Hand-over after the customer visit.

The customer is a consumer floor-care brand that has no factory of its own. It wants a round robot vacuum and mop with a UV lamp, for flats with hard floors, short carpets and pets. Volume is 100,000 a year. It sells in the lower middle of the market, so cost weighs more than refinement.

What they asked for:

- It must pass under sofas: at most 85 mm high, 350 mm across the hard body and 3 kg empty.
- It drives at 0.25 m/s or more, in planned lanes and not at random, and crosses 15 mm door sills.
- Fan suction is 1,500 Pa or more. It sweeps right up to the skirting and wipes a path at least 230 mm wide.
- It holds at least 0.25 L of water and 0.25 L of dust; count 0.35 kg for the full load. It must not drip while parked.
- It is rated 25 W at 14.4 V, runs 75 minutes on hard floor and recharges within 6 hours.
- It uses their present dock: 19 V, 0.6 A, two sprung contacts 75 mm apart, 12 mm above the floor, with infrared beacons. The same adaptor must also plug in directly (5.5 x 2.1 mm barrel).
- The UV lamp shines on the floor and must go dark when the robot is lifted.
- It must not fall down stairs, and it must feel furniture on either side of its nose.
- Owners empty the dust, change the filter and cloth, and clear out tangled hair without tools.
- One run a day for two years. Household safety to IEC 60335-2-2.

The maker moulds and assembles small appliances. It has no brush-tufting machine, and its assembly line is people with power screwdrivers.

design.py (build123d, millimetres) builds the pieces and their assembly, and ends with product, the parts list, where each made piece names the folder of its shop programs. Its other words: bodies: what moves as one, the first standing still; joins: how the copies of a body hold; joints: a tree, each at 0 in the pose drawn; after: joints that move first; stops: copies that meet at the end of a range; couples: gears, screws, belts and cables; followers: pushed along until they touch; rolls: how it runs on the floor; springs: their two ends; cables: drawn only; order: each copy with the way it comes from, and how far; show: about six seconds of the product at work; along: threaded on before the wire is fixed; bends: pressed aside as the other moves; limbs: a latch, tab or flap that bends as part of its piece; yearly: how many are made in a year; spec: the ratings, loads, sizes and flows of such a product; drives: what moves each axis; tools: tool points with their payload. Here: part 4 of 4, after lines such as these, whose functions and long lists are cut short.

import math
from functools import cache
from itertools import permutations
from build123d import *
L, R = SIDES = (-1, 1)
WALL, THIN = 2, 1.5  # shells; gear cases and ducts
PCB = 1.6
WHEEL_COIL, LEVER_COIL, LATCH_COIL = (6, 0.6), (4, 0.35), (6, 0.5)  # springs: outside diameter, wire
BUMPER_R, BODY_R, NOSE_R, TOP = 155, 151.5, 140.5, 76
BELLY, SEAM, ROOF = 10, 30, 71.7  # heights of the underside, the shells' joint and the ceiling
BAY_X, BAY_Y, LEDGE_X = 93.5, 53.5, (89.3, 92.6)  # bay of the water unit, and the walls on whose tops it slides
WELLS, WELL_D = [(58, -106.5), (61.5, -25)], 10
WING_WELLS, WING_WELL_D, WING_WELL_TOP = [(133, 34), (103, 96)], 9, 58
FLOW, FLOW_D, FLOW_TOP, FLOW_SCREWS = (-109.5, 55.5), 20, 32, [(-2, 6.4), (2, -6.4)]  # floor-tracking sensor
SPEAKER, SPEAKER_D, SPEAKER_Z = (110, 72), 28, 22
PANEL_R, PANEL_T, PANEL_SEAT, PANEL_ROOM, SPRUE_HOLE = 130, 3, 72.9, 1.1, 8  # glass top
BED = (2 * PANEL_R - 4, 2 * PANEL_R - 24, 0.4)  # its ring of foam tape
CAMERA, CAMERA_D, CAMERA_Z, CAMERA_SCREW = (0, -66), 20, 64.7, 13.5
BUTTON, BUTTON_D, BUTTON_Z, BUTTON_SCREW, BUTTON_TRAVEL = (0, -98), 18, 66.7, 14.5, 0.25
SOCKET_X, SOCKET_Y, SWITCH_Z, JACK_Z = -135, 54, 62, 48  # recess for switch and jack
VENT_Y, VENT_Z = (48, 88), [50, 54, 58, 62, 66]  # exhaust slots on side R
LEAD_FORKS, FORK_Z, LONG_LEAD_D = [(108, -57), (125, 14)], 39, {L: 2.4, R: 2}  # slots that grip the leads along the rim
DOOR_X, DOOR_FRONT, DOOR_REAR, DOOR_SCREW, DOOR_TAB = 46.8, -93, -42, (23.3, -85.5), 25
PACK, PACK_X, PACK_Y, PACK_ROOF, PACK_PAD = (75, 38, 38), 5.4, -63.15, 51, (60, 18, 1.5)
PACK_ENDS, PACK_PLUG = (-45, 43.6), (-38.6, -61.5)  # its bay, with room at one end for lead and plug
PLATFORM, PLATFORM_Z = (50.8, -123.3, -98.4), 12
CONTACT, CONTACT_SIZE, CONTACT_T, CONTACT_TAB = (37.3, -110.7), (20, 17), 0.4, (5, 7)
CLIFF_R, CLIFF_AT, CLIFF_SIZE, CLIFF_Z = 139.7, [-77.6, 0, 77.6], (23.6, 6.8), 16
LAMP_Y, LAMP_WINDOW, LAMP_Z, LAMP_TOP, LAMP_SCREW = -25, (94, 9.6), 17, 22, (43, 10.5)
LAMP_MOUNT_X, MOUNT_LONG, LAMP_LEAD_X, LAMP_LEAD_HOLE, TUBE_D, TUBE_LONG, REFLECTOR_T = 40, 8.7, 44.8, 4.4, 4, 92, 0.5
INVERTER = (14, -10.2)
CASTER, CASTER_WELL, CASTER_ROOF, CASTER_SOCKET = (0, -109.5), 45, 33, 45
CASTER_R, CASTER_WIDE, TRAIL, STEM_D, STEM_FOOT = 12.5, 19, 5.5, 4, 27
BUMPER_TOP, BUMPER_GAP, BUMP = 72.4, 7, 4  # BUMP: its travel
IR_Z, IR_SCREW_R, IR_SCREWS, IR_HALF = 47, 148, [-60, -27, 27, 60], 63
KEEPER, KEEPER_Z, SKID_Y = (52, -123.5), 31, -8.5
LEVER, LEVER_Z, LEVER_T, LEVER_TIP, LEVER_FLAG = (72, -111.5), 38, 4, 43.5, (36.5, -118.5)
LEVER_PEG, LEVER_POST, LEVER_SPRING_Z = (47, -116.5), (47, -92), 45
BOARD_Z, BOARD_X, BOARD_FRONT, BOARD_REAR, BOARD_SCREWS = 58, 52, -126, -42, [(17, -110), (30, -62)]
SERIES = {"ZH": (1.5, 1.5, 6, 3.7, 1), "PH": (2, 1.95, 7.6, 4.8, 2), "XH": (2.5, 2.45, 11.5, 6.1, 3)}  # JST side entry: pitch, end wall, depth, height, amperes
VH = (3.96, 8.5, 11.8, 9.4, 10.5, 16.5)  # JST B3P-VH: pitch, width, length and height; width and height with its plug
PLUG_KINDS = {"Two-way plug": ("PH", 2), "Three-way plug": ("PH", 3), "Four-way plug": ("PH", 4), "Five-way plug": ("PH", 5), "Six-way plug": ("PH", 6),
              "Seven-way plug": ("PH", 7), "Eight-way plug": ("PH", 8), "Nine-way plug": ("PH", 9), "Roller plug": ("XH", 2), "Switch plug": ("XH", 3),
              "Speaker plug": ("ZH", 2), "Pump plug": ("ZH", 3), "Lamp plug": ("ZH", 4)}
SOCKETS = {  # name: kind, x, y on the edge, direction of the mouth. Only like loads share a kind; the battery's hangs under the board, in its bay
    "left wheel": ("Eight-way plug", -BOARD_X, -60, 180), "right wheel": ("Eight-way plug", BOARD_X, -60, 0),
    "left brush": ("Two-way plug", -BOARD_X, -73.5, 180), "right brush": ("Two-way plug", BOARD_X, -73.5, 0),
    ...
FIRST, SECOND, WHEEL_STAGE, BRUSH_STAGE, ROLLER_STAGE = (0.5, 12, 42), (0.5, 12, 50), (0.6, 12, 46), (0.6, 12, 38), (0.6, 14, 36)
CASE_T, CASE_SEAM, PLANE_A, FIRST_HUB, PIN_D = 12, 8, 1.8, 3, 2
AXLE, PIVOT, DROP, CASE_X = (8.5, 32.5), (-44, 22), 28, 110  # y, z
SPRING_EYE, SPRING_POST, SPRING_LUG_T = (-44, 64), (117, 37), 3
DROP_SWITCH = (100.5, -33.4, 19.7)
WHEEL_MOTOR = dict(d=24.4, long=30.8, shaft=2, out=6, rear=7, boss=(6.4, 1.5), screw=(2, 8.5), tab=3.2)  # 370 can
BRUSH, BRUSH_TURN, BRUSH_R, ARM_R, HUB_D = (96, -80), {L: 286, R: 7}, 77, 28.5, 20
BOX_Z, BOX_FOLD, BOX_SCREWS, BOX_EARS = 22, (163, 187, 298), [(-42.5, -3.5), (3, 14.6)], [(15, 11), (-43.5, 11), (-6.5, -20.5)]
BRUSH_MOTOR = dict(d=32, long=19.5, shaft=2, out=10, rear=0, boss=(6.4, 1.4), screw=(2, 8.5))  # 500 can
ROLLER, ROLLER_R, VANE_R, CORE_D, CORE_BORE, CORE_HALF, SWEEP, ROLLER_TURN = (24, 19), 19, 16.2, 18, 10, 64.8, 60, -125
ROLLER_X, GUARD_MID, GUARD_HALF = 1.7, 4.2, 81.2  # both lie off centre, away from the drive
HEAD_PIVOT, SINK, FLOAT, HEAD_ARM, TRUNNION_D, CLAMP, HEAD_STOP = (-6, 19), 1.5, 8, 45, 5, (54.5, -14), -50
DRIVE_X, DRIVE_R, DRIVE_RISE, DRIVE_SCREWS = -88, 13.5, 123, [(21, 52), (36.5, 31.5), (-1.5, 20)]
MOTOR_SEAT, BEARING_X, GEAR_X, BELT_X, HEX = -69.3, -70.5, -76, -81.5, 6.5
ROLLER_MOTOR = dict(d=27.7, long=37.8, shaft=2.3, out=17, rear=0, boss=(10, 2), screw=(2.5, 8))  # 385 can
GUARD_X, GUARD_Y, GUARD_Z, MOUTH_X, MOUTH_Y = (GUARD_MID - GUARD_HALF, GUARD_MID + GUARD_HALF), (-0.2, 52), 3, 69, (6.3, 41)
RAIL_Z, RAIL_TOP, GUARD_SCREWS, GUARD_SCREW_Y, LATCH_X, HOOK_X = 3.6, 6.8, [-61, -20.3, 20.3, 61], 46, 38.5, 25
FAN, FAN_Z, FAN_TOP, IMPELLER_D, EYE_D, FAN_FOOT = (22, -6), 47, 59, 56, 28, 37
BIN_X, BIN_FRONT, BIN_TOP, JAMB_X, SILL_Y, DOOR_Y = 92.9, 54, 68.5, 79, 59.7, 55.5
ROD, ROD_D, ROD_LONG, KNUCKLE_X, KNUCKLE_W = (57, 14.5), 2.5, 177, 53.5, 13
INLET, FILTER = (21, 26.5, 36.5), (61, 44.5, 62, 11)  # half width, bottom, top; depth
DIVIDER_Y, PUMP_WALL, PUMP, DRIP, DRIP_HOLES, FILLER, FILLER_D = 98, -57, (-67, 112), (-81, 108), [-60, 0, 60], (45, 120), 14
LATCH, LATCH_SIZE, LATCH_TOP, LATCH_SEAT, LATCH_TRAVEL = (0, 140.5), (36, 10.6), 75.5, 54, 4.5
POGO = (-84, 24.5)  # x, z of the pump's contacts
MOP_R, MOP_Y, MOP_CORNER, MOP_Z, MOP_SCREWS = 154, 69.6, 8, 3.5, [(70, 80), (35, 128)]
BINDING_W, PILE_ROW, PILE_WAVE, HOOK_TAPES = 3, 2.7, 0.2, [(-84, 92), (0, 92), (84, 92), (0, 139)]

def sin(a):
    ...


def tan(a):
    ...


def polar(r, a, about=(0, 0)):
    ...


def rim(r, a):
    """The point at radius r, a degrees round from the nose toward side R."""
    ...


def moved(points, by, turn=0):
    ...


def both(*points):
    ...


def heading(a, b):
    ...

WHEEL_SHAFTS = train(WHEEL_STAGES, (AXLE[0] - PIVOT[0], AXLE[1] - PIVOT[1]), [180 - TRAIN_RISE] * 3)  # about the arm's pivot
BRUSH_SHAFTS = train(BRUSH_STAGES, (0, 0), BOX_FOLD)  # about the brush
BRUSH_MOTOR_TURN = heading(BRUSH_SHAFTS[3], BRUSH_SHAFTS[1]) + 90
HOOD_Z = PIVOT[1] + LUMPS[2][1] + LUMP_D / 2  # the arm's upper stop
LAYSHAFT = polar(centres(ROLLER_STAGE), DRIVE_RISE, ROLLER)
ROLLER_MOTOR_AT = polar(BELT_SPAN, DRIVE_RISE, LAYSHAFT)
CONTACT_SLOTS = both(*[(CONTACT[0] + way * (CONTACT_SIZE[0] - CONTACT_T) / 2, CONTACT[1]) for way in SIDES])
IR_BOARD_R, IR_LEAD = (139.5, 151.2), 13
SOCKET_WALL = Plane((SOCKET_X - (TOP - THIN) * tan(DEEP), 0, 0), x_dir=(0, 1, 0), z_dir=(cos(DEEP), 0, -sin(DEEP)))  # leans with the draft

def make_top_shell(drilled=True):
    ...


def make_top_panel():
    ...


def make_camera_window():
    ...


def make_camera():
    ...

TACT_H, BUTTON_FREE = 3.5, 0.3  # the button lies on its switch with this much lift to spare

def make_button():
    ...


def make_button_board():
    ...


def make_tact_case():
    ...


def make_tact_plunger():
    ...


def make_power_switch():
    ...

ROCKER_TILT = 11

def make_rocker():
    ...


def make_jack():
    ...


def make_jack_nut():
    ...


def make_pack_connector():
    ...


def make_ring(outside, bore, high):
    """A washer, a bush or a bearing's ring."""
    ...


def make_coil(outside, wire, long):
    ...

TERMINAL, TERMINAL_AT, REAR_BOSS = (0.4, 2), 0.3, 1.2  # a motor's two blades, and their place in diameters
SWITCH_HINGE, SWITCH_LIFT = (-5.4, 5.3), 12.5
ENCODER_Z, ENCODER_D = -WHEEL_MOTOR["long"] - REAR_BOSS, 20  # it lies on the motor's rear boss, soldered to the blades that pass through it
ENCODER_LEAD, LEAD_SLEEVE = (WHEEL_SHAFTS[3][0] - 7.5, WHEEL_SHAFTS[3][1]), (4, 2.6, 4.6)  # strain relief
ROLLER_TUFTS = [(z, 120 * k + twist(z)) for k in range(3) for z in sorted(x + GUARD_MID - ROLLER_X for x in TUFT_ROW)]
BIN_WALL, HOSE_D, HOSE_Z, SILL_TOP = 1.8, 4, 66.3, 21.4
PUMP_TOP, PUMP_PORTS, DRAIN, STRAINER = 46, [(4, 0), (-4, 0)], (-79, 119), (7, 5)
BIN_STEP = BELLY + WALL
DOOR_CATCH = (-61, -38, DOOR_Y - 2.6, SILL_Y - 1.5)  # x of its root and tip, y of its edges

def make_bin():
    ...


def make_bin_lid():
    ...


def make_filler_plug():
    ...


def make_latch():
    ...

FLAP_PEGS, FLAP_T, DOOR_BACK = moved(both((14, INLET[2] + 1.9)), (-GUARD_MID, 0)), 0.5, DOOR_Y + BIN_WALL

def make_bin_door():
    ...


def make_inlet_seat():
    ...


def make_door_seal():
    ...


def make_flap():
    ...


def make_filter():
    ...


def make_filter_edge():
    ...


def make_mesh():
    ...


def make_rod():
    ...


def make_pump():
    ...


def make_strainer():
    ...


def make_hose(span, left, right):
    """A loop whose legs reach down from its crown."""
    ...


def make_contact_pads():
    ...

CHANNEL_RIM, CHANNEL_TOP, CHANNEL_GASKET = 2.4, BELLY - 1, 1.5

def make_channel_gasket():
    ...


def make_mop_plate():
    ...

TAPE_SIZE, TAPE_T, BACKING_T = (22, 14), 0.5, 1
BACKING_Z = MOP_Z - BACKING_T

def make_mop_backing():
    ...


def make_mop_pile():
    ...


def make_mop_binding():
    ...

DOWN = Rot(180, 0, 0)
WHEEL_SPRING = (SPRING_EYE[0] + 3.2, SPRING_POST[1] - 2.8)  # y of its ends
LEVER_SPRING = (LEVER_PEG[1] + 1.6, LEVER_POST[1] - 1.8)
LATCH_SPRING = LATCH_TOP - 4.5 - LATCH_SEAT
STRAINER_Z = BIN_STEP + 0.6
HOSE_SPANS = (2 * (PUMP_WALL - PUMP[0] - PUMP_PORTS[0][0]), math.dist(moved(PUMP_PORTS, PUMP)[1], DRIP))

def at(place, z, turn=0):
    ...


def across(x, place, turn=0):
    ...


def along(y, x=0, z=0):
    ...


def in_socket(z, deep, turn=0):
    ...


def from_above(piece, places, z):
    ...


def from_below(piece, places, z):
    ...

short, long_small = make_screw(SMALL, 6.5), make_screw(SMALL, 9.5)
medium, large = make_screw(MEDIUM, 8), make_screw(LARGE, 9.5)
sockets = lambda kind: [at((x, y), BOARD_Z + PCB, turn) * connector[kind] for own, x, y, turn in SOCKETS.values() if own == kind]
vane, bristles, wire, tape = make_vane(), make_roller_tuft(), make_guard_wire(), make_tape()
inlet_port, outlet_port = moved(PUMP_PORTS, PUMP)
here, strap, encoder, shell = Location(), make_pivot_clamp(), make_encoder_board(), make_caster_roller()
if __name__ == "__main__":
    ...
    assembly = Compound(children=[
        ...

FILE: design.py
        *sockets("Eight-way plug"),  # Eight-way plug
        *sockets("Nine-way plug"),  # Nine-way plug
        *sockets("Roller plug"),  # Roller plug
        *sockets("Switch plug"),  # Switch plug
        *sockets("Speaker plug"),  # Speaker plug
        *sockets("Pump plug"),  # Pump plug
        *sockets("Lamp plug"),  # Lamp plug
        at(PACK_PLUG, BOARD_Z) * DOWN * make_pack_connector(),  # Battery plug-1
        here * make_top_shell(),  # Top shell-1
        *from_below(large, both(*WELLS), SEAM - WALL),  # Shell screw
        *from_below(large, both(*WING_WELLS), WING_WELL_TOP - WALL),  # Shell screw
        Pos(0, 0, PANEL_SEAT) * make_ring(*BED),  # Panel bed-1
        Pos(0, 0, PANEL_SEAT + BED[2]) * make_top_panel(),  # Top panel-1
        at(CAMERA, PANEL_SEAT) * make_camera_window(),  # Camera window-1
        at(CAMERA, CAMERA_Z) * make_camera(),  # Camera-1
        *from_below(short, both((CAMERA_SCREW, CAMERA[1])), CAMERA_Z - 1.2),  # Camera screw
        at(BUTTON, 0) * make_button(),  # Button-1
        at(BUTTON, BUTTON_Z - PCB) * make_button_board(),  # Button board-1
        *from_below(short, both((BUTTON_SCREW, BUTTON[1])), BUTTON_Z - PCB),  # Button screw
        at(BUTTON, BUTTON_Z) * make_tact_case(),  # Start switch-1
        at(BUTTON, BUTTON_Z) * make_tact_plunger(),  # Start switch plunger-1
        in_socket(SWITCH_Z, 0, 90) * DOWN * make_power_switch(),  # Power switch-1
        in_socket(SWITCH_Z, -0.75, 90) * DOWN * Rot(0, -ROCKER_TILT, 0) * make_rocker(),  # Power switch rocker-1
        in_socket(JACK_Z, 0) * DOWN * make_jack(),  # Charging jack-1
        in_socket(JACK_Z, WALL) * make_jack_nut(),  # Jack nut-1
        here * make_bin(),  # Bin-1
        here * make_bin_lid(),  # Bin lid-1
        at(FILLER, BIN_TOP + BIN_WALL) * make_filler_plug(),  # Filler plug-1
        at(LATCH, 0) * make_latch(),  # Bin latch-1
        at(LATCH, LATCH_SEAT) * make_coil(*LATCH_COIL, LATCH_SPRING),  # Latch spring-1

        here * make_bin_door(),  # Bin door-1
        here * make_inlet_seat(),  # Inlet seat-1
        across(0, ROD) * make_rod(),  # Hinge rod-1
        along(DOOR_BACK) * make_door_seal(),  # Door seal-1
        here * make_flap(),  # Flap-1
        along(DOOR_BACK + THIN) * make_filter(),  # Filter-1
        along(DOOR_BACK + THIN) * make_filter_edge(),  # Filter edge-1
        along(DOOR_BACK + FILTER[3]) * make_mesh(),  # Mesh-1
        at(PUMP, 0) * make_pump(),  # Pump-1
        at(inlet_port, HOSE_Z) * make_hose(HOSE_SPANS[0], HOSE_Z - PUMP_TOP, HOSE_Z - STRAINER_Z - STRAINER[1]),  # Suction hose-1
        at((inlet_port[0] + HOSE_SPANS[0], inlet_port[1]), STRAINER_Z) * make_strainer(),  # Strainer-1
        at(outlet_port, HOSE_Z, heading(outlet_port, DRIP)) * make_hose(HOSE_SPANS[1], HOSE_Z - PUMP_TOP, HOSE_Z - BIN_STEP - 4),  # Drip hose-1
        along(BIN_FRONT + 0.5, *POGO) * make_contact_pads(),  # Contact pads-1
        here * make_mop_plate(),  # Mop plate-1
        Pos(0, 0, CHANNEL_TOP) * make_channel_gasket(),  # Channel gasket-1
        *from_below(medium, both(*MOP_SCREWS), BELLY - WALL),  # Mop screw
        *from_above(tape, HOOK_TAPES, MOP_Z + TAPE_T),  # Hook tape
        *from_above(tape, HOOK_TAPES, MOP_Z),  # Loop tape
        Pos(0, 0, BACKING_Z) * make_mop_backing(),  # Mop backing-1
        here * make_mop_pile(),  # Mop pile-1
        here * make_mop_binding(),  # Mop binding-1
    ])


# ---------------------------------------------------------------- product
def n(name, *numbers):
    return [f"{name}-{k}" for k in numbers or [1]]


def every(name, count):
    return n(name, *range(1, count + 1))


def share(name, count, side):
    """One side's copies of a piece that each side has count of."""
    return n(name, *[k + count * (side == R) for k in range(1, count + 1)])


def made(material, finish, *names, **words):
    return {name: {"folder": name.lower().replace(" ", "_"), "material": material, "finish": finish, **words} for name in names}


def bought(what, *names, **words):
    return {name: {"bought": what, **words} for name in names}


def motor_pieces(name, what, grams, screw):
    d, at = screw
    taps = [{"male": False, "d": d, "pitch": 0.4 if d == 2 else 0.45, "from": [side * at, 0, 0], "to": [side * at, 0, -3.5]} for side in SIDES]
    return bought(what, name, material="steel", finish="zinc steel", grams=grams, threads=taps) | bought(what, f"{name} shaft", material="steel", finish="steel")


def hinge(name, on, at, axis, **words):
    return {"name": name, "type": "hinge", "on": on, "moves": name, "at": at, "axis": axis, **words}


def slide(name, on, at, axis, travel, **words):
    return {"name": name, "type": "slide", "on": on, "moves": name, "at": at, "axis": axis, "range": [0, travel], **words}


def mesh(follows, drive, stage, between):
    return {"follows": follows, "drive": drive, "ratio": -stage[2] / stage[1], "between": between}


def put(copies, way=None, travel=30, **words):
    return {"put": [copies] if isinstance(copies, str) else copies, **({"from": way, "travel": travel} if way else {}), **words}


def group(name, *steps):
    return {"group": name, "steps": list(steps)}


X, Y, Z = EAST, REAR, ABOVE = [1, 0, 0], [0, 1, 0], [0, 0, 1]
WEST, FRONT, BELOW = [-1, 0, 0], [0, -1, 0], [0, 0, -1]
BLACK, WHITE, GREY, SMOKE, ORANGE = "#19191b plastic", "#e9e7e2 plastic", "#c9c6cb plastic", "#2a3030 plastic", "#e2951f plastic"
FAN_UNIT = "brushless suction motor with impeller and scroll, 14.4 V 15 W, 18000 rpm, 2000 Pa, driver built in"
FILTER_UNIT = "pleated H11 filter cassette 123 x 18.5 x 9.5 with foam edge"

pieces = (
    made("ABS", BLACK, "Chassis", "Battery door", "Caster cup", "Wheel plate L", "Wheel plate R", "Inner case L", "Inner case R", "Wheel hub",
         "Brush lid L", "Brush lid R", "Head", "Drive cover", "Drive plug", "Idle plug", "Bearing cap", "Clamp strip", "Duct", "Duct cover",
         "Bumper", "Bumper strip L", "Bumper strip R", "Top shell", "Mop plate", "Cliff holder", "Receiver shade", "Exhaust duct")
    | made("ABS", GREY, "Button", "Brush core") | made("ABS", ORANGE, "Guard", "Bin latch") | made("ABS", SMOKE, "Bin", "Bin lid", "Bin door", "Inlet seat") | made("ABS", "#d8321e plastic", "Roller core")
    | made("PC", "#2c2a2e plastic", "Cliff window", "Receiver window", "Bumper window") | made("PC", "clear", "Camera window")
    | made("acetal (POM)", WHITE, "Pinion", "Second gear", "Brush gear", "Drive gear", "Motor pulley", "Lever L", "Lever R")
    | made("acetal (POM)", BLACK, "Caster roller", "Outer case L", "Outer case R") | made("PA6", BLACK, "Brush box L", "Brush box R")
    | made("PA6", WHITE, "First gear", "Lay gear") | made("PA6-GF30", WHITE, "Axle gear")
    | made("TPE", "black rubber", "Tyre") | made("TPE", GREY, "Brush hub") | made("TPE", "#e8452c plastic", "Vane") | made("rubber", "black rubber", "Scraper", "Flap", "Throat seal")
    | made("silicone", WHITE, "Lamp mount", "Filler plug") | made("foam", "#303032 plastic", "Fan gasket", "Duct gasket", "Outlet gasket", "Door seal", "Channel gasket", "Panel bed", "Battery pad") | made("felt", "grey felt", "Felt washer")
    | made("fabric", "#e6eaee fabric", "Mop backing")
    | made("steel DC01", "nickel", "Charging contact", set=True) | made("galvanised steel DX51D", "zinc steel", "Pivot clamp") | made("aluminium 1050-H14", "aluminium", "Reflector")
    | made("stainless spring steel 301", "stainless steel", "Nose spring", flexible=True) | made("stainless steel 304", "stainless steel", "Guard wire", "Hinge rod", "Lever spring", "Latch spring")
    | made("spring steel", "steel", "Wheel spring") | made("cold-heading steel C10C", "zinc steel", "Caster stem")
    | made("FR4", "green", "Main board", "Infrared board", "Cliff board", "Encoder board", "Button board")
    | bought("TAPPING 2.2x6.5", "Reflector screw", "Sensor screw", "Cover screw", "Guard screw", "Duct screw", "Strip screw", "Infrared screw", "Camera screw", "Button screw")
    | bought("TAPPING 2.2x9.5", "Case screw", "Box screw") | bought("TAPPING 2.5x6.5", "Board screw") | bought("TAPPING 2.5x12", "Fan screw")
    | bought("TAPPING 2.5x8", "Door screw", "Plate screw", "Spring screw", "Side drive screw", "Clamp screw", "Keeper screw", "Lever screw", "Nose spring screw", "Mop screw", "Exhaust screw")
    | bought("TAPPING 2.9x9.5", "Hub screw", "Shell screw", finish="blackened steel")
    | bought("ISO7045 M2x4", "Wheel motor screw", "Brush motor screw") | bought("ISO7045 M2.5x5", "Roller motor screw")
    | bought("ISO2338 2x12", "Gear pin") | bought("ISO2338 2x14", "Long gear pin") | bought("ISO2338 3x16", "Lay pin") | bought("ISO7089 M3", "Fan washer")
    | {name: {"bought": f"knurled pin {size} for plastics, knurl at one end", "material": "stainless steel 304", "finish": "stainless steel"}
       for name, size in (("Roller pin", "3 x 16"), ("Pivot pin", "3 x 40"), ("Caster axle", "2.5 x 36"), ("Switch pin", "2 x 8"))}
    | bought("ptfe washer M4, 4.3 x 9 x 0.8", "Thrust washer", material="PTFE", finish=WHITE)
    | bought("steel spacer 3.6 x 2.7 x 5", "Fan sleeve", material="mild steel", finish="zinc steel")
    | bought("glue-lined strain-relief sleeve for cable 2.5", "Cable sleeve", material="PVC", finish=BLACK)
    | bought("large or penny washer ISO7093 M3, 9 x 0.8, zinc steel", "Spring washer", "Keeper washer", "Lever washer", material="mild steel", finish="zinc steel")
    | bought("BEARING 688", "Bearing inner ring", "Bearing outer ring")
    | bought("sintered bronze bush 3 x 6 x 6", "Bush", material="sintered bronze SINT-A50, oil-soaked", finish="brass")
    | bought("timing belt round-tooth 2 mm, 4 wide, endless, 110 long, 55 teeth", "Belt", material="rubber", finish="black rubber", flexible=True)
    | motor_pieces("Wheel motor", "brushed DC motor 370, 12 V, 6000 rpm, 1.2 A stalled, with rear shaft, front shaft knurled", 50, WHEEL_MOTOR["screw"])
    | motor_pieces("Brush motor", "brushed DC motor 500, 12 V, 7500 rpm, 0.9 A stalled, shaft knurled", 42, BRUSH_MOTOR["screw"])
    | motor_pieces("Roller motor", "brushed DC motor 385, 12 V, 9500 rpm, 4.5 A stalled, long knurled shaft", 75, ROLLER_MOTOR["screw"])
    | bought(FAN_UNIT, "Fan", material="PBT-GF30", finish=BLACK, grams=115)
    | bought(FAN_UNIT, "Impeller", material="PBT-GF30", finish=GREY, grams=12)
    | bought("flanged rubber damping bush 7.4 x 3.6", "Fan mount", material="rubber", finish="black rubber")
    | bought("ferrite ring magnet 9 x 2 x 2.4, 8 poles, plastic-bonded", "Encoder magnet", material="ferrite", finish="dark grey", grams=0.6)
    | bought("Li-ion battery pack 4S 14.4 V 2600 mAh, 8 A peak, with protection board and thermistor", "Battery", material="PVC", finish="#2d62b8 plastic", grams=200)
    | bought("toughened glass disc 260 x 3, black, with two holes", "Top panel", material="glass", finish="#101012 paint")
    | bought("patterned quartz window 94 x 10", "Lamp window", material="glass", finish="#c4d0f0 plastic")
    | bought("cold-cathode UV-C lamp 4 x 92, 254 nm, 2 W", "UV lamp", material="glass", finish="#9db4ff plastic", grams=2)
    | bought("potted lamp inverter 14.4 V 2 W, input 11 to 17 V", "Lamp inverter", material="PBT-GF30", finish=BLACK, grams=7)
    | bought("optical floor-tracking sensor module 3.3 V with lens", "Floor sensor", material="ABS", finish=BLACK, grams=3)
    | bought("camera and Wi-Fi navigation module 5 V 1.5 W", "Camera", material="FR4", finish=BLACK, grams=6)
    | bought("round speaker 28 mm, 8 ohm, 0.5 W", "Speaker", material="zinc steel", finish="zinc steel", grams=5.5)
    | bought("lever switch, snap action, 12.8 long, 3 A", "Drop switch", material="pbt", finish=BLACK, grams=0.5)
    | bought("lever switch, snap action, 12.8 long, 3 A", "Drop switch lever", material="stainless steel 301", finish="stainless steel")
    | bought("SMD tact switch 6 mm square, 4.3 high, 1.6 N", "Start switch", "Start switch plunger", material="pa6", finish=BLACK)
    | bought("snap-in power switch KCD11 with rocker, 3 A", "Power switch", "Power switch rocker", material="pa66", finish=BLACK)
    | bought("JACK 5.5x2.1", "Charging jack") | bought("panel nut M8x1, 10 across flats", "Jack nut", material="brass", finish="nickel",
                                                       threads=[{"male": False, "d": 8, "pitch": 1, "from": [0, 0, 0], "to": [0, 0, 2]}])
    | bought("slotted light barrier ITR9608, 5 mm gap", "Light barrier", material="PC", finish=BLACK)
    | {name: {"bought": f"JST {series} {ways}-way side-entry connector, socket and plug, {SERIES[series][4]} A", "material": "PA6", "finish": WHITE} for name, (series, ways) in PLUG_KINDS.items()}
    | bought("JST VH 3-way top-entry connector, socket and plug, 10 A", "Battery plug", material="PA6", finish=WHITE)
    | bought("two-pin spring-loaded connector, 4 mm pitch, stroke 2", "Spring contacts", material="PA6", finish=BLACK)
    | bought("two-pad target connector, 4 mm pitch", "Contact pads", material="PA6", finish="brass")
    | bought("nylon bristle tuft, 60 long", "Tuft", material="nylon bristles", finish="#6f6e68 plastic", flexible=True)
    | bought("nylon bristle tuft with wire staple, 13 long", "Roller tuft", material="nylon bristles", finish=BLACK, flexible=True, grams=0.08)
    | bought(FILTER_UNIT, "Filter", material="paper", finish=WHITE, grams=8) | bought(FILTER_UNIT, "Filter edge", material="foam", finish="#303032 plastic")
    | bought("nylon mesh pre-filter in its frame", "Mesh", material="PA6", finish=GREY)
    | bought("micro peristaltic water pump 5 V 0.5 W, 3 ml/min, tube pinched shut at rest", "Pump", material="PP", finish=WHITE, grams=14)
    | bought("sintered foot strainer 7 x 5, 100 micron, for 2 mm bore", "Strainer", material="HDPE", finish=WHITE)
    | bought("silicone hose 4 x 2", "Suction hose", "Drip hose", material="silicone", finish=WHITE, tube=HOSE_D)
    | bought("self-adhesive hook-and-loop pad 22 x 14, mated pair", "Hook tape", "Loop tape", material="fabric", finish=WHITE)
    | bought("looped microfibre cloth, 600 g/m2, 3.5 thick", "Mop pile", material="fabric", finish="#5fa8e0 fabric", grams=11)
    | bought("polyester binding tape", "Mop binding", material="fabric", finish="#b9c6dc fabric", grams=2))

bodies, joins, joints, stops, couples, followers, springs, drives, side_steps = {"frame": ["Chassis-1"]}, [], [], [], [], [], [], [], []
for side, hand, tag in ((L, "left", "L"), (R, "right", "R")):
    k, out, inward = 1 + (side == R), [side, 0, 0], [-side, 0, 0]
    own = lambda name, count=1: share(name, count, side)
    inner, outer, plate, box, lid, lever = (f"{name} {tag}-1" for name in ("Inner case", "Outer case", "Wheel plate", "Brush box", "Brush lid", "Lever"))
    arm, wheel, brush = f"{hand} arm", f"{hand} wheel", f"{hand} brush"
    wheel_pins, pins = own("Gear pin") + own("Long gear pin"), n("Gear pin", *[3 * k + j for j in range(3)])
    wheel_at = [[side * CASE_X, PIVOT[0] + y, PIVOT[1] + z] for y, z in WHEEL_SHAFTS]
    brush_at = [[side * (BRUSH[0] + x), BRUSH[1] + y, BOX_Z] for x, y in BRUSH_SHAFTS]
    bodies |= {arm: [inner, outer, *own("Case screw", 4), *own("Wheel motor"), *own("Wheel motor screw", 2), *own("Encoder board"), *own("Cable sleeve"), *wheel_pins, *own("Bearing outer ring")],
               wheel: [f"{name}-{k}" for name in ("Axle gear", "Bearing inner ring", "Wheel hub", "Tyre", "Hub screw")],
               brush: [f"{name}-{k}" for name in ("Brush gear", "Brush core", "Brush hub", "Felt washer")] + own("Tuft", 3) + pins[2:],
               f"{hand} drop switch": own("Drop switch lever"), f"{hand} lever": [lever]}
    joints += [hinge(arm, "frame", [side * CASE_X, *PIVOT], X, range=[-DROP, 0], lifted=True, holds_by="load"),
               hinge(f"{hand} drop switch", "frame", [side * DROP_SWITCH[0], *moved([SWITCH_HINGE], DROP_SWITCH[1:])[0]], WEST, range=[0, 10.5]),
               hinge(f"{hand} lever", "frame", [side * LEVER[0], LEVER[1], LEVER_Z], [0, 0, side], range=[0, 8])]
    for name, on, places, axis, stage, gear, motor, j, ratings in (
            (wheel, arm, wheel_at, X, WHEEL_STAGE, "Axle gear", "Wheel motor", k, {"rated": 0.15, "peak": 0.6, "speed": 540}),
            (brush, "frame", brush_at, [0, 0, -side], BRUSH_STAGE, "Brush gear", "Brush motor", k + 2, {"rated": 0.04, "peak": 0.3, "speed": 900})):
        shafts = [name, f"{name} second gear", f"{name} first gear", f"{name} rotor"]
        gears = [f"{gear}-{k}", f"Second gear-{j}", f"First gear-{j}", f"Pinion-{j}"]
        bodies |= {shafts[1]: [gears[1]], shafts[2]: [gears[2]], shafts[3]: [gears[3], f"{motor} shaft-{k}"] + own("Encoder magnet") * (name == wheel)}
        joints += [hinge(shaft, on, place, axis) for shaft, place in zip(shafts, places)]
        couples += [mesh(shafts[i + 1], shafts[i], step, [gears[i + 1], gears[i]]) for i, step in enumerate((stage, SECOND, FIRST))]
        drives += [{"joint": name, "by": [f"{motor}-{k}", f"{motor} shaft-{k}"], **ratings}]
        joins += [[gears[3], f"{motor} shaft-{k}", "press"]]
    stops += [{"joint": arm, "at": 0, "between": [inner, "Chassis-1"]}, {"joint": arm, "at": -DROP, "between": [inner, plate]}]
    followers += [{"joint": f"{hand} drop switch", "between": [f"Drop switch lever-{k}", inner], "toward": -1}, {"joint": f"{hand} lever", "between": [lever, "Bumper-1"], "toward": -1}]
    springs += [{"copy": f"Wheel spring-{k}", "from": [arm, [side * SPRING_POST[0], WHEEL_SPRING[0], SPRING_EYE[1]]], "to": ["frame", [side * SPRING_POST[0], WHEEL_SPRING[1], SPRING_EYE[1]]]},
                {"copy": f"Lever spring-{k}", "from": [f"{hand} lever", [side * LEVER_PEG[0], LEVER_SPRING[0], LEVER_SPRING_Z]], "to": ["frame", [side * LEVER_PEG[0], LEVER_SPRING[1], LEVER_SPRING_Z]]}]
    joins += [[pin, inner, "press"] for pin in wheel_pins] + [[pin, box, "press"] for pin in pins[:2]] + [[tuft, f"Brush hub-{k}", "overmould"] for tuft in own("Tuft", 3) + own("Brush core")]
    joins += [[f"Bearing outer ring-{k}", inner, "press"], [f"Bearing inner ring-{k}", f"Axle gear-{k}", "press"], [f"Tyre-{k}", f"Wheel hub-{k}", "overmould"],
              [f"Encoder board-{k}", f"Wheel motor-{k}", "solder"], [f"Encoder magnet-{k}", f"Wheel motor shaft-{k}", "glue"], [f"Pivot pin-{k}", plate, "press"],
              [f"Cable sleeve-{k}", f"Encoder board-{k}", "glue"], [f"Switch pin-{k}", plate, "press"], [pins[2], f"Brush gear-{k}", "press"], [f"Brush core-{k}", f"Brush gear-{k}", "snap"], [f"Charging contact-{k}", "Chassis-1", "stake"], [f"Lamp mount-{k}", "UV lamp-1", "press"],
              [f"Guard wire-{k}", "Guard-1", "glue"], [f"Light barrier-{k}", "Main board-1", "solder"]]
    side_steps += [
        group(f"{hand} tyre", put(own("Wheel hub")), put(own("Tyre"), in_place="poured")),
        group(f"{hand} gear case", put(inner), put(own("Bearing outer ring") + own("Bearing inner ring"), inward), put(own("Wheel motor") + own("Wheel motor shaft"), inward, 45),
              put(own("Wheel motor screw", 2), out), put(wheel_pins, out), put(own("Pinion"), out), put(own("Axle gear"), out), put(own("First gear"), out),
              put(own("Second gear"), out), put(outer, out), put(own("Case screw", 4), out), put(own("Encoder board"), inward), put(own("Encoder magnet"), inward), put(own("Cable sleeve"), inward),
              put(f"@{hand} tyre", inward, 60), put(own("Hub screw"), inward, 45)),
        group(f"{hand} wheel module", put(plate), put(own("Drop switch") + own("Drop switch lever"), ABOVE), put(own("Switch pin"), inward), put(f"@{hand} gear case", ABOVE, 50), put(own("Pivot pin"), out)),
        group(f"{hand} brush lid", put(lid), put(own("Brush motor") + own("Brush motor shaft"), ABOVE), put(own("Brush motor screw", 2), BELOW), put(f"Pinion-{k + 2}", BELOW)),
        group(f"{hand} side drive", put(box), put(pins[:2], ABOVE), put(own("Brush gear"), ABOVE), put(pins[2], ABOVE), put(f"First gear-{k + 2}", ABOVE), put(f"Second gear-{k + 2}", ABOVE),
              put(f"@{hand} brush lid", ABOVE), put(own("Box screw", 2), ABOVE)),
        group(f"{hand} side brush", put(own("Tuft", 3) + own("Brush core")), put(own("Brush hub"), in_place="poured"))]  # injected over core and tufts

PLUGS = [plug for kind in PLUG_KINDS for plug in every(kind, sum(socket[0] == kind for socket in SOCKETS.values()))] + n("Battery plug")
TUFTS = every("Roller tuft", len(ROLLER_TUFTS))
bodies |= {
    "caster": n("Caster cup") + n("Caster stem") + n("Caster axle"), "caster roller": every("Caster roller", 2),
    "head": ["Head-1", "Drive cover-1", *every("Cover screw", 3), "Roller motor-1", *every("Roller motor screw", 2), "Belt-1", "Lay pin-1", "Bearing outer ring-3", "Throat seal-1",
             "Bearing cap-1", "Bush-1", "Guard-1", *every("Guard wire", 2), "Scraper-1", "Clamp strip-1", *every("Guard screw", 4)],
    "roller": ["Roller core-1", *every("Vane", 3), *TUFTS, "Drive plug-1", "Idle plug-1", "Roller pin-1", "Felt washer-3", "Drive gear-1", "Bearing inner ring-3"],
    "lay gear": n("Lay gear"), "roller rotor": ["Roller motor shaft-1", "Motor pulley-1"], "fan": n("Impeller"),
    "bumper": ["Bumper-1", "Bumper window-1", "Bumper strip L-1", "Bumper strip R-1", *every("Strip screw", 8), "Infrared board-1", "Receiver shade-1", *every("Infrared screw", 4)],
    "button": n("Button"), "start switch": n("Start switch plunger"), "power switch": n("Power switch rocker"),
    "water unit": ["Bin-1", "Bin lid-1", "Filler plug-1", "Latch spring-1", "Hinge rod-1", "Pump-1", "Suction hose-1", "Strainer-1", "Drip hose-1", "Contact pads-1", "Mop plate-1", "Channel gasket-1",
                   *every("Mop screw", 4), *every("Hook tape", 4), *every("Loop tape", 4), "Mop backing-1", "Mop pile-1", "Mop binding-1"],
    "latch": n("Bin latch"), "bin door": ["Bin door-1", "Inlet seat-1", "Door seal-1", "Flap-1", "Filter-1", "Filter edge-1", "Mesh-1"]}
joints += [
    hinge("caster", "frame", [*CASTER, CASTER_ROOF], Z), hinge("caster roller", "caster", [0, CASTER[1] - TRAIL, CASTER_R], X),
    hinge("head", "frame", [0, *HEAD_PIVOT], X, range=[-SINK, FLOAT], lifted=True, holds_by="load"),  # at 0 it stands on the floor on its bristles
    hinge("roller", "head", [0, *ROLLER], X),
    hinge("lay gear", "head", [GEAR_X, *LAYSHAFT], X), hinge("roller rotor", "head", [MOTOR_SEAT, *ROLLER_MOTOR_AT], X), hinge("fan", "frame", [*FAN, FAN_Z], BELOW),
    slide("bumper", "frame", [0, KEEPER[1], KEEPER_Z], REAR, BUMP),  # struck on one side it also yaws 2 degrees in its slots
    slide("button", "frame", [*BUTTON, TOP], BELOW, BUTTON_TRAVEL, range=[-BUTTON_FREE, BUTTON_TRAVEL]),
    slide("start switch", "frame", [*BUTTON, BUTTON_Z], BELOW, BUTTON_TRAVEL),
    hinge("power switch", "frame", list(in_socket(SWITCH_Z, -0.75).position), Y, range=[0, 2 * ROCKER_TILT], holds_by=["Power switch-1", "Power switch rocker-1"]),
    slide("water unit", "frame", [0, BAY_Y, SEAM], REAR, 110, comes_out=True, after={"latch": LATCH_TRAVEL}),
    slide("latch", "water unit", [*LATCH, BIN_TOP], BELOW, LATCH_TRAVEL),
    hinge("bin door", "water unit", [0, *ROD], X, range=[0, 90], holds_by=["Bin lid-1", "Bin door-1"], after={"latch": LATCH_TRAVEL, "water unit": 110, "door catch": 4.5}, lifted=True)]
couples += [mesh("lay gear", "roller", ROLLER_STAGE, ["Lay gear-1", "Drive gear-1"]),
            {"follows": "roller rotor", "drive": "lay gear", "between": ["Motor pulley-1", "Lay gear-1"], "belt": "Belt-1"}]
followers += [{"joint": "start switch", "between": ["Start switch plunger-1", "Button-1"], "toward": -1}]
stops += [{"joint": "head", "at": at, "between": ["Head-1", other]} for at, other in ((-SINK, "Chassis-1"), (FLOAT, "Top shell-1"))]
stops += [{"joint": "bumper", "at": at, "between": ["Bumper-1", "Chassis-1"]} for at in (0, BUMP)]
springs += [{"copy": "Latch spring-1", "from": ["water unit", [*LATCH, LATCH_SEAT]], "to": ["latch", [*LATCH, LATCH_SEAT + LATCH_SPRING]]}]
drives += [{"joint": "roller", "by": ["Roller motor-1", "Roller motor shaft-1"], "rated": 0.05, "peak": 0.22, "speed": 6600},
           {"joint": "fan", "by": ["Fan-1", "Impeller-1"], "rated": 0.005, "peak": 0.01, "speed": 108000}]
joins += [[f"Cliff holder-{k}", other, "glue"] for k in (1, 2, 3) for other in ("Chassis-1", f"Cliff board-{k}", f"Cliff window-{k}", f"Receiver window-{k}")]
joins += [[plug, "Main board-1", "solder"] for plug in PLUGS]
joins += [[vane, "Roller core-1", "overmould"] for vane in every("Vane", 3)] + [[tuft, "Roller core-1", "press"] for tuft in TUFTS]
joins += [[tape, "Mop plate-1", "glue"] for tape in every("Hook tape", 4)]
joins += [[f"{a}-1", f"{b}-1", how] for a, b, how in (
    ("Lamp inverter", "Chassis", "glue"), ("Speaker", "Chassis", "glue"), ("Spring contacts", "Chassis", "glue"), ("Fan gasket", "Fan", "glue"), ("Caster stem", "Caster cup", "press"), ("Caster axle", "Caster cup", "press"),
    ("Motor pulley", "Roller motor shaft", "press"), ("Lay pin", "Head", "press"), ("Throat seal", "Head", "glue"), ("Drive plug", "Roller core", "glue"), ("Idle plug", "Roller core", "glue"),
    ("Roller pin", "Idle plug", "press"), ("Bush", "Bearing cap", "press"), ("Guard", "Head", "snap"), ("Duct cover", "Duct", "weld"), ("Duct gasket", "Duct", "glue"),
    ("Bumper window", "Bumper", "glue"), ("Panel bed", "Top shell", "glue"), ("Top panel", "Panel bed", "glue"), ("Camera window", "Top shell", "glue"), ("Start switch", "Button board", "solder"),
    ("Power switch", "Top shell", "snap"), ("Bin lid", "Bin", "weld"), ("Filler plug", "Bin lid", "press"), ("Hinge rod", "Bin", "glue"), ("Door seal", "Bin door", "glue"),
    ("Flap", "Bin door", "glue"), ("Filter edge", "Bin door", "press"), ("Mesh", "Bin door", "press"), ("Pump", "Bin", "press"), ("Suction hose", "Pump", "press"), ("Drip hose", "Pump", "press"),
    ("Drip hose", "Bin", "press"), ("Contact pads", "Bin", "glue"), ("Inlet seat", "Bin door", "glue"), ("Channel gasket", "Mop plate", "glue"), ("Battery pad", "Chassis", "glue"),
    ("Lamp window", "Chassis", "glue"), ("Outlet gasket", "Exhaust duct", "glue"), ("Receiver shade", "Infrared board", "glue"), ("Strainer", "Suction hose", "press"),
    ("Mop pile", "Mop backing", "sew"), ("Mop binding", "Mop backing", "sew"))]
joins += [["Bearing outer ring-3", "Head-1", "press"], ["Bearing inner ring-3", "Drive gear-1", "press"], [*every("Caster roller", 2), "weld"]]
joins += [["Mop backing-1", tape, "glue"] for tape in every("Loop tape", 4)]  # the cloth peels off between hooks and loops, which count as one bought unit

order = side_steps + [
    group("head", put("Head-1"), put(["Bearing outer ring-3", "Bearing inner ring-3"], WEST), put(["Roller motor-1", "Roller motor shaft-1"], EAST), put(every("Roller motor screw", 2), WEST),
          put("Lay pin-1", WEST), put("Drive gear-1", WEST), put("Lay gear-1", WEST), put("Belt-1", WEST), put("Motor pulley-1", WEST), put("Drive cover-1", WEST),
          put(every("Cover screw", 3), WEST), put("Throat seal-1", REAR)),
    group("bearing cap", put("Bearing cap-1"), put("Bush-1", EAST)),
    group("roller", put("Roller core-1"), put(every("Vane", 3), in_place="poured"),  # injected over the core
          *[put(tuft, [0, *polar(1, ROLLER_TURN + turn)], 15) for tuft, (_, turn) in zip(TUFTS, ROLLER_TUFTS)],
          put("Drive plug-1", WEST), put("Idle plug-1", EAST), put("Roller pin-1", EAST), put("Felt washer-3", EAST), put("@bearing cap", EAST)),
    group("guard", put("Guard-1"), put(every("Guard wire", 2), BELOW), put("Scraper-1", ABOVE), put("Clamp strip-1", ABOVE), put(every("Guard screw", 4), BELOW)),
    group("caster roller", put("Caster roller-1"), put("Caster roller-2", WEST)),
    group("caster", put("Caster cup-1"), put("@caster roller", BELOW), put("Caster axle-1", EAST, 45)),
    group("lamp", put("UV lamp-1"), put("Lamp mount-1", WEST), put("Lamp mount-2", EAST)),
    group("duct", put("Duct-1"), put("Duct cover-1", ABOVE), put("Duct gasket-1", REAR)),
    group("exhaust duct", put("Exhaust duct-1"), put("Outlet gasket-1", WEST)),
    group("infrared board", put("Infrared board-1"), put("Receiver shade-1", ABOVE)),
    group("suction hose", put("Suction hose-1"), put("Strainer-1", BELOW)),
    *[group(f"cliff sensor {k}", put(f"Cliff holder-{k}"), put([f"Cliff window-{k}", f"Receiver window-{k}"], BELOW), put(f"Cliff board-{k}", ABOVE)) for k in (1, 2, 3)],
    group("bumper", put("Bumper-1"), put("Bumper window-1", REAR, 60), put("@infrared board", path=[[0, 0, 0.5], [0, 40, 0], [0, 0, 40]]), put(every("Infrared screw", 4), ABOVE)),
    group("main board", put("Main board-1"), put(PLUGS[:-1], ABOVE), put(PLUGS[-1:] + every("Light barrier", 2), BELOW)),
    group("button board", put("Button board-1"), put(["Start switch-1", "Start switch plunger-1"], ABOVE)),
    group("top shell", put("Top shell-1"), put("Camera-1", BELOW, 50), put(every("Camera screw", 2), BELOW, 50), put("Button-1", BELOW, 50), put("@button board", BELOW, 50),
          put(every("Button screw", 2), BELOW, 50), put(["Power switch-1", "Power switch rocker-1"], list(-SOCKET_WALL.z_dir), 40), put("Charging jack-1", list(-SOCKET_WALL.z_dir), 40), put("Jack nut-1", list(SOCKET_WALL.z_dir), 20),
          put("Panel bed-1", ABOVE), put("Top panel-1", ABOVE), put("Camera window-1", ABOVE)),
    group("bin door", put("Bin door-1"), put("Inlet seat-1", FRONT), put("Door seal-1", REAR), put("Flap-1", REAR), put(["Filter-1", "Filter edge-1"], REAR), put("Mesh-1", REAR)),
    group("mop plate", put("Mop plate-1"), put("Channel gasket-1", ABOVE)),
    group("cloth", put("Mop backing-1"), put("Mop pile-1", BELOW), put("Mop binding-1", BELOW)),
    group("water unit", put("Bin-1"), put("Contact pads-1", FRONT), put("Pump-1", ABOVE, 65), put(["@suction hose", "Drip hose-1"], ABOVE, 65), put("Latch spring-1", ABOVE),
          put("Bin latch-1", ABOVE), put("@bin door", FRONT), put("Hinge rod-1", EAST, 190), put("Bin lid-1", ABOVE), put("Filler plug-1", ABOVE)),
    put("Chassis-1"), put(every("Charging contact", 2), BELOW), put([f"@cliff sensor {k}" for k in (1, 2, 3)], ABOVE),
    put("Caster stem-1", ABOVE), put("Thrust washer-1", BELOW, 40), put("@caster", BELOW, 40), put("Lamp window-1", ABOVE, 60), put("@lamp", ABOVE, 60), put("Reflector-1", ABOVE, 60), put(every("Reflector screw", 4), ABOVE, 60),
    put(["Lamp inverter-1", "Speaker-1", "Spring contacts-1", "Floor sensor-1"], ABOVE, 60), put(every("Sensor screw", 2), BELOW, 40),
    put("@head", ABOVE, 60), put("Pivot clamp-1", path=[[0, 0, 5], [8, -9, 0], [0, 0, 50]]), put("Pivot clamp-2", ABOVE, 60), put(every("Clamp screw", 2), ABOVE, 60),
    put(["@left side drive", "@right side drive"], ABOVE, 60), put(every("Side drive screw", 6), ABOVE, 60),
    put(every("Fan mount", 3), ABOVE, 40), put(every("Fan sleeve", 3), ABOVE, 40), put(["Fan-1", "Impeller-1"], ABOVE, 40), put(n("Fan mount", 4, 5, 6), ABOVE, 40),
    put(every("Fan washer", 3), ABOVE, 40), put(every("Fan screw", 3), ABOVE, 40), put("Fan gasket-1", ABOVE), put("@duct", ABOVE), put(every("Duct screw", 3), ABOVE),
    put("@exhaust duct", ABOVE), put(every("Exhaust screw", 2), ABOVE),
    put(["@left wheel module", "@right wheel module"], BELOW, 75), put(every("Plate screw", 8), BELOW),
    put(every("Wheel spring", 2), ABOVE), put(every("Spring washer", 2), ABOVE), put(every("Spring screw", 2), ABOVE),
    put("Nose spring-1", ABOVE), put("Nose spring screw-1", ABOVE), put(["Lever L-1", "Lever R-1"], ABOVE), put(every("Lever washer", 2), ABOVE), put(every("Lever screw", 2), ABOVE),
    put(every("Lever spring", 2), ABOVE), put("@bumper", ABOVE, 60), put(every("Keeper washer", 2), ABOVE, 50), put(every("Keeper screw", 2), ABOVE, 50),
    put("Bumper strip L-1", BELOW), put("Bumper strip R-1", BELOW), put(every("Strip screw", 8), BELOW),
    put("@main board", ABOVE), put(every("Board screw", 4), ABOVE), put("@water unit", REAR, 110), put("@top shell", ABOVE, 55), put(every("Shell screw", 8), BELOW, 65),
    put("Battery pad-1", BELOW, 55), put("Battery-1", BELOW, 55), put("Battery door-1", path=[[0, -3, 0], [0, 0, -25]], turn={"at": [0, DOOR_REAR, BELLY + WALL], "axis": X, "angle": 12}), put(every("Door screw", 2), BELOW),
    put("@roller", path=[[5.5, 0, 0], [0, 0, -45]]), put("@guard", BELOW),
    put(n("Felt washer", 1, 2), BELOW), put(["@left side brush", "@right side brush"], BELOW),
    put("@mop plate", BELOW), put(every("Mop screw", 4), BELOW), *[put([f"Hook tape-{k}", f"Loop tape-{k}"], BELOW) for k in range(1, 5)], put("@cloth", BELOW)]

BEND = 3.5  # a cable's radius, in diameters
RED, DARK, YELLOW, BLUE, GREEN = "#c0281e plastic", "black rubber", "#d9b22a plastic", "#2a56b0 plastic", "#2f8a45 plastic"
PAIR, FOUR, SIX = [RED, DARK], [RED, YELLOW, DARK, BLUE], [RED, YELLOW, GREEN, DARK, BLUE, WHITE]
NINE = SIX + [GREY, ORANGE, "#6b4226 plastic"]


def cable(d, colours, *corners, to="frame", start="frame"):
    """A lead d across with one core to a colour: straight runs with a bend at each corner. Its end is fast to the body named."""
    points, count = [Vector(corner) for corner in corners], len(colours)
    ways = [(b - a).normalized() for a, b in zip(points, points[1:])]
    stations = [Plane(points[0], ways[0].cross(Vector(ABOVE) if abs(ways[0].Z) < 0.99 else Vector(0, 1, 0)), ways[0])]
    for corner, u, v in zip(points[1:], ways, ways[1:]):
        back, aside = BEND * d * tan(u.get_angle(v) / 2), stations[-1].x_dir
        stations += [Plane(corner - u * back, aside, u), Plane(corner + v * back, aside.rotate(Axis((0, 0, 0), u.cross(v)), u.get_angle(v)), v)]
    stations += [Plane(points[-1], stations[-1].x_dir, ways[-1])]
    core = d if count == 1 else math.floor(10 * d / (1 + 1 / sin(180 / count))) / 10
    return [{"d": core, "finish": colour, "through": [[to if s is stations[-1] else start, list(s.from_local_coords(polar((d - core) / 2, 360 * k / count))), list(s.z_dir)] for s in stations]}
            for k, colour in enumerate(colours)]


def plug(name, aside=0):
    kind, x, y, turn = SOCKETS[name]
    return (*moved([(2, aside)], (x, y), turn)[0], BOARD_Z + PCB + SERIES[PLUG_KINDS[kind][0]][3] / 2)


def along_rim(side):
    """The way of a long lead through both forks, outside the wheel."""
    (x, y), (hood_x, hood_y), low, high = *LEAD_FORKS, FORK_Z + 3.7, HOOD_Z + WALL + 1.5
    return [(side * x, y, z) for x, y, z in ((x - 9, y, low), (x + 14, y, low), (128, -43, 46), (128, -12, high), (hood_x, hood_y - 12, high), (hood_x, hood_y + 20, high))]


def encoder_pad(side):
    return side * (CASE_X + ENCODER_Z - 1), *moved([ENCODER_LEAD], PIVOT)[0]


def brush_tab(side, pole):
    x, y = polar(pole * TERMINAL_AT * BRUSH_MOTOR["d"], BRUSH_MOTOR_TURN, BRUSH_SHAFTS[3])
    return side * (BRUSH[0] + x), BRUSH[1] + y, BOX_Z + CASE_T + BRUSH_MOTOR["long"] + 2


def roller_tab(pole):
    return MOTOR_SEAT + ROLLER_MOTOR["long"] + 2, *polar(pole * TERMINAL_AT * ROLLER_MOTOR["d"], DRIVE_RISE + 90, ROLLER_MOTOR_AT)


def cliff_pad(k):
    return (*rim(CLIFF_R - 3, CLIFF_AT[k]), SEAM + 2.2)


def drop_tab(side):
    return side * (DROP_SWITCH[0] - 0.6), DROP_SWITCH[1], DROP_SWITCH[2] - 4


def pack_lead(k):
    """One core's loop beside the pack: long enough to take the pack out before its plug is pulled."""
    (x, y), aside, rising = PACK_PLUG, 2 * k, PACK_Y - 13.5
    low = BELLY + 9 - aside
    return (x, y + k * VH[0], BOARD_Z - VH[5]), (x, y + 2.5 + aside, low), (x, rising - aside, low), (x, rising - aside, 36), (PACK_X - PACK[0] / 2, rising - aside, 36)


def contact_tab(k):
    return CONTACT_SLOTS[k][0] * (1 + 3 / CONTACT[0]), CONTACT[1], PLATFORM_Z + WALL + CONTACT_T


def socket_tab(z, deep, aside=0):
    return tuple((in_socket(z, deep) * Pos(aside, 0, 0)).position)

# Rails: the pack gives 14.4 V through a 10 A plug, an 8 A fuse and a 12 A transistor that the power switch turns on; the switch so cuts all drives.
# The mean draw is 1.7 A; all peaks at once are 7.9 A (wheels 2 x 0.85, roller 3, side brushes 2 x 0.9, fan 1.05, lamp and logic 0.35).
# Dock contacts and jack bring 19 V to a charger chip (16.8 V, 0.6 A, thermistor) that needs no controller and wakes a flat pack.
# 5 V, 1 A (step-down, from pack or dock) feeds pump, speaker and, switched, the camera; 3.3 V, 0.3 A feeds controller, gyroscope, encoders, sensors and infrared lamps.
# Wheel motors: an H-bridge each, limited to 0.85 A, in one bundle with their encoder. Roller: a bridge limited to 3 A, with a shunt, on a 3 A plug.
# Side brushes: a low-side switch each, with a shunt that shows a jam and a resettable fuse. Pump and lamp: a low-side switch each. All these run on a pair.
# Pulse width holds the 12 V motors to their voltage. The fan has its own driver and takes supply, PWM and speed signal in one bundle.
# Each drop switch has a pair; both gate the lamp in hardware. Cliff boards, floor sensor, bumper board and top shell (button, then camera) have a bundle each.
# The three leads of the top shell have a loop each, so that the shell can stand on edge beside the chassis while they are plugged in.
cables = [
    *cable(LONG_LEAD_D[L], SIX, plug("flow"), (-70, -94, 62), (-86, -70, 60), *along_rim(L), (-119, 45, 48), (FLOW[0], FLOW[1] - 6, FLOW_TOP + 6)),
    *cable(LONG_LEAD_D[R], PAIR, plug("speaker"), (70, -92, 62), (86, -70, 60), *along_rim(R), (122.5, 38, 41), (120, 53, 37), (SPEAKER[0], SPEAKER[1] - 9, SPEAKER_Z + 3.2)),
    *cable(1.6, [RED], *pack_lead(1)), *cable(1.1, [YELLOW], *pack_lead(0)), *cable(1.6, [DARK], *pack_lead(-1)),
    *cable(1.4, [RED], plug("roller", 1.25), (-13, -31, 62), (-22, -10, 51), (-26, -5, 48), roller_tab(1), to="head"),
    *cable(1.4, [DARK], plug("roller", -1.25), (-10.5, -30, 62), (-17, -8, 59), (-28, 9, 56), roller_tab(-1), to="head"),
    *cable(2, PAIR, plug("lamp"), (-1, -35.5, 61), (-6, -30, 52), (-11, -22, 38), (-7, -15, 27), (INVERTER[0] - 19, INVERTER[1], BELLY + WALL + 3)),
    *cable(1.2, [WHITE], (INVERTER[0] + 3, INVERTER[1], BELLY + WALL + 9), (16, -10, 27), (0, -17, 27), (-45, -25, 24), (-LAMP_LEAD_X, LAMP_Y, LAMP_Z + TUBE_D / 2)),
    *cable(1.2, [WHITE], (INVERTER[0] + 17, INVERTER[1], BELLY + WALL + 9), (31, -11, 27), (45, -25, 25), (LAMP_LEAD_X, LAMP_Y, LAMP_Z + TUBE_D / 2)),
    *cable(2.4, FOUR, plug("fan"), (44, -33, 61), (47, -31, 44), (*polar(13, -45, FAN), FAN_Z - 5)),
    *cable(2, PAIR, plug("jack"), (-26, -27, 64), (-57, -2, 68.5), (-82, 32, 66), (-100, 48, 60), (-101, 76, 54), (-118, 78, 50), (-110, 56, 48), socket_tab(JACK_Z, 13)),
    *cable(2, PAIR, plug("switch"), (-36, -31, 64), (-60, -10, 68.5), (-86, 29, 69), (-102, 45, 68), (-101, 78, 66), (-120, 76, 64), (-108, 56, 64), socket_tab(SWITCH_Z + 2.5, 16.5)),
    *cable(2, PAIR, plug("pump"), (-46, -32, 62), (-68, -33, 66), (-82, -9, 69), (-86, 25, 61), (POGO[0], 39, 42), (POGO[0], BAY_Y - 6, POGO[1] + 2)),
    *cable(2, PAIR, (POGO[0], BIN_FRONT + 5.5, POGO[1] + 2), (POGO[0], 100, 27), (PUMP[0] - 6, PUMP[1] - 4, BIN_STEP + 14), to="water unit", start="water unit"),
    *cable(1.4, [RED], plug("contacts", -2), (-26, -134, 61), (-26, -131, 51), (-28, -123, 44), contact_tab(0)),
    *cable(1.4, [DARK], plug("contacts", 2), (-22, -134.5, 62), (-14, -132, 56), (10, -122, 46), (24, -117, 37), contact_tab(2)),
    *cable(2, FOUR, plug("nose cliff"), (-13, -136, 61), (-11, -134, 50), (-12, -129, 42), (-9, -CLIFF_R + CLIFF_SIZE[1] / 2 + 1, SEAM + 2.2)),
    *cable(2.6, NINE, plug("bumper"), (3, -138.5, 62.5), (26, -137, 58), (*rim(IR_BOARD_R[0] + 3, IR_LEAD), IR_Z + PCB), to="bumper"),
    *cable(2.2, SIX, plug("top"), (22, -136, 62.5), (37, -136, 64), (45, -112, 68.5), (45, -52, 68.5), (27, -52, 68.5), (29, -92, 68), (BUTTON_SCREW + 3.5, BUTTON[1] + 6, BUTTON_Z - PCB / 2)),
    *cable(2.2, FOUR, (8, BUTTON[1] + 10, BUTTON_Z - PCB / 2), (8, -81, 67), (8, CAMERA[1] - 9, CAMERA_Z + 0.6))]
for side, hand in ((L, "left"), (R, "right")):
    cables += [
        *cable(2.4, SIX, plug(f"{hand} wheel", 2 * side), (65 * side, -58, 62), (63 * side, -64, 45), (59 * side, -51, 38), (66 * side, *encoder_pad(side)[1:]), encoder_pad(side), to=f"{hand} arm"),
        *cable(2, PAIR, plug(f"{hand} wheel", -6 * side), (60 * side, -66, 61), (78 * side, -55, 39), (81 * side, -51, 32), (86 * side, -34, 18), drop_tab(side)),
        *cable(1.2, [RED], plug(f"{hand} brush", -side), (57 * side, -74, 62), brush_tab(side, 1)),
        *cable(1.2, [DARK], plug(f"{hand} brush", side), (63 * side, -73, 61), brush_tab(side, -1)),
        *cable(2.2, FOUR, plug(f"{hand} cliff"), (68 * side, -81, 61), (82 * side, -66, 56),
               *[(side * (LEAD_FORKS[0][0] + x), LEAD_FORKS[0][1], FORK_Z + 1.2) for x in (-14, 15)], (133 * side, -36, 39), cliff_pad(1 + side))]

product = {
    "name": "Robot vacuum and mop with UV lamp", "yearly": 100000,
    "pieces": pieces, "bodies": bodies, "joins": joins, "joints": joints, "stops": stops, "couples": couples, "followers": followers,
    "springs": springs, "drives": drives, "cables": cables, "order": order,
    "bends": [["Nose spring-1", "Bumper-1"], ["Throat seal-1", "Inlet seat-1"]],
    "limbs": [{"name": "door catch", "of": "Bin lid-1", "at": [DOOR_CATCH[0], DOOR_Y, BIN_TOP + BIN_WALL / 2], "axis": FRONT, "range": [0, 4.5], "after": {"latch": LATCH_TRAVEL, "water unit": 110},
               "box": [[DOOR_CATCH[0] + 1, DOOR_CATCH[2] - 1, BIN_TOP - 2], [DOOR_CATCH[1] + 0.5, DOOR_CATCH[3] + 0.5, BIN_TOP + 3]]},
              {"name": "flap", "of": "Flap-1", "at": [GUARD_MID, DOOR_BACK + FLAP_T, INLET[2] - 1], "axis": X, "range": [0, 60],
               "box": [[GUARD_MID - INLET[0] - 3, DOOR_BACK - 1, INLET[1] - 3], [GUARD_MID + INLET[0] + 3, DOOR_BACK + 2, INLET[2] - 1]]}],
    "rolls": {"along": FRONT, "wheels": [["left wheel", "Tyre-1"], ["right wheel", "Tyre-2"], ["caster roller", *every("Caster roller", 2)]]},
    "tools": [{"on": "Bin-1", "at": [0, 118, 40], "payload_kg": 0.35}],  # a full tank and the dust
    "show": [{"move": {"button": BUTTON_TRAVEL}, "seconds": 0.3}, {"move": {"button": 0, "flap": 45}, "light": True, "seconds": 0.3},
             {"move": {"roll": 300, "left brush": 900, "right brush": 900, "roller": 2160, "fan": 3600}, "seconds": 2.4, "steady": True},
             {"move": {"bumper": BUMP, "head": FLOAT}, "seconds": 0.4},
             {"move": {"roll": 150, "bumper": 0, "head": 0, "caster": 180, "left brush": 1440, "right brush": 1440, "roller": 3600, "fan": 6120}, "seconds": 1.5},
             {"move": {"roll": 320, "caster": 360, "left brush": 1980, "right brush": 1980, "roller": 5040, "fan": 8640}, "seconds": 1.5}],
    "spec": {"size": [2 * BUMPER_R, 2 * BUMPER_R, TOP], "grams": 2500, "volts": 14.4, "watts": 25,
             "flows": [{"of": "air", "in": [0, MOUTH_Y[0] + 2, RAIL_Z + 1], "out": [SPEAKER[0] + 20, sum(VENT_Y) / 2, VENT_Z[2]], "open": {"flap": 60}}]}}
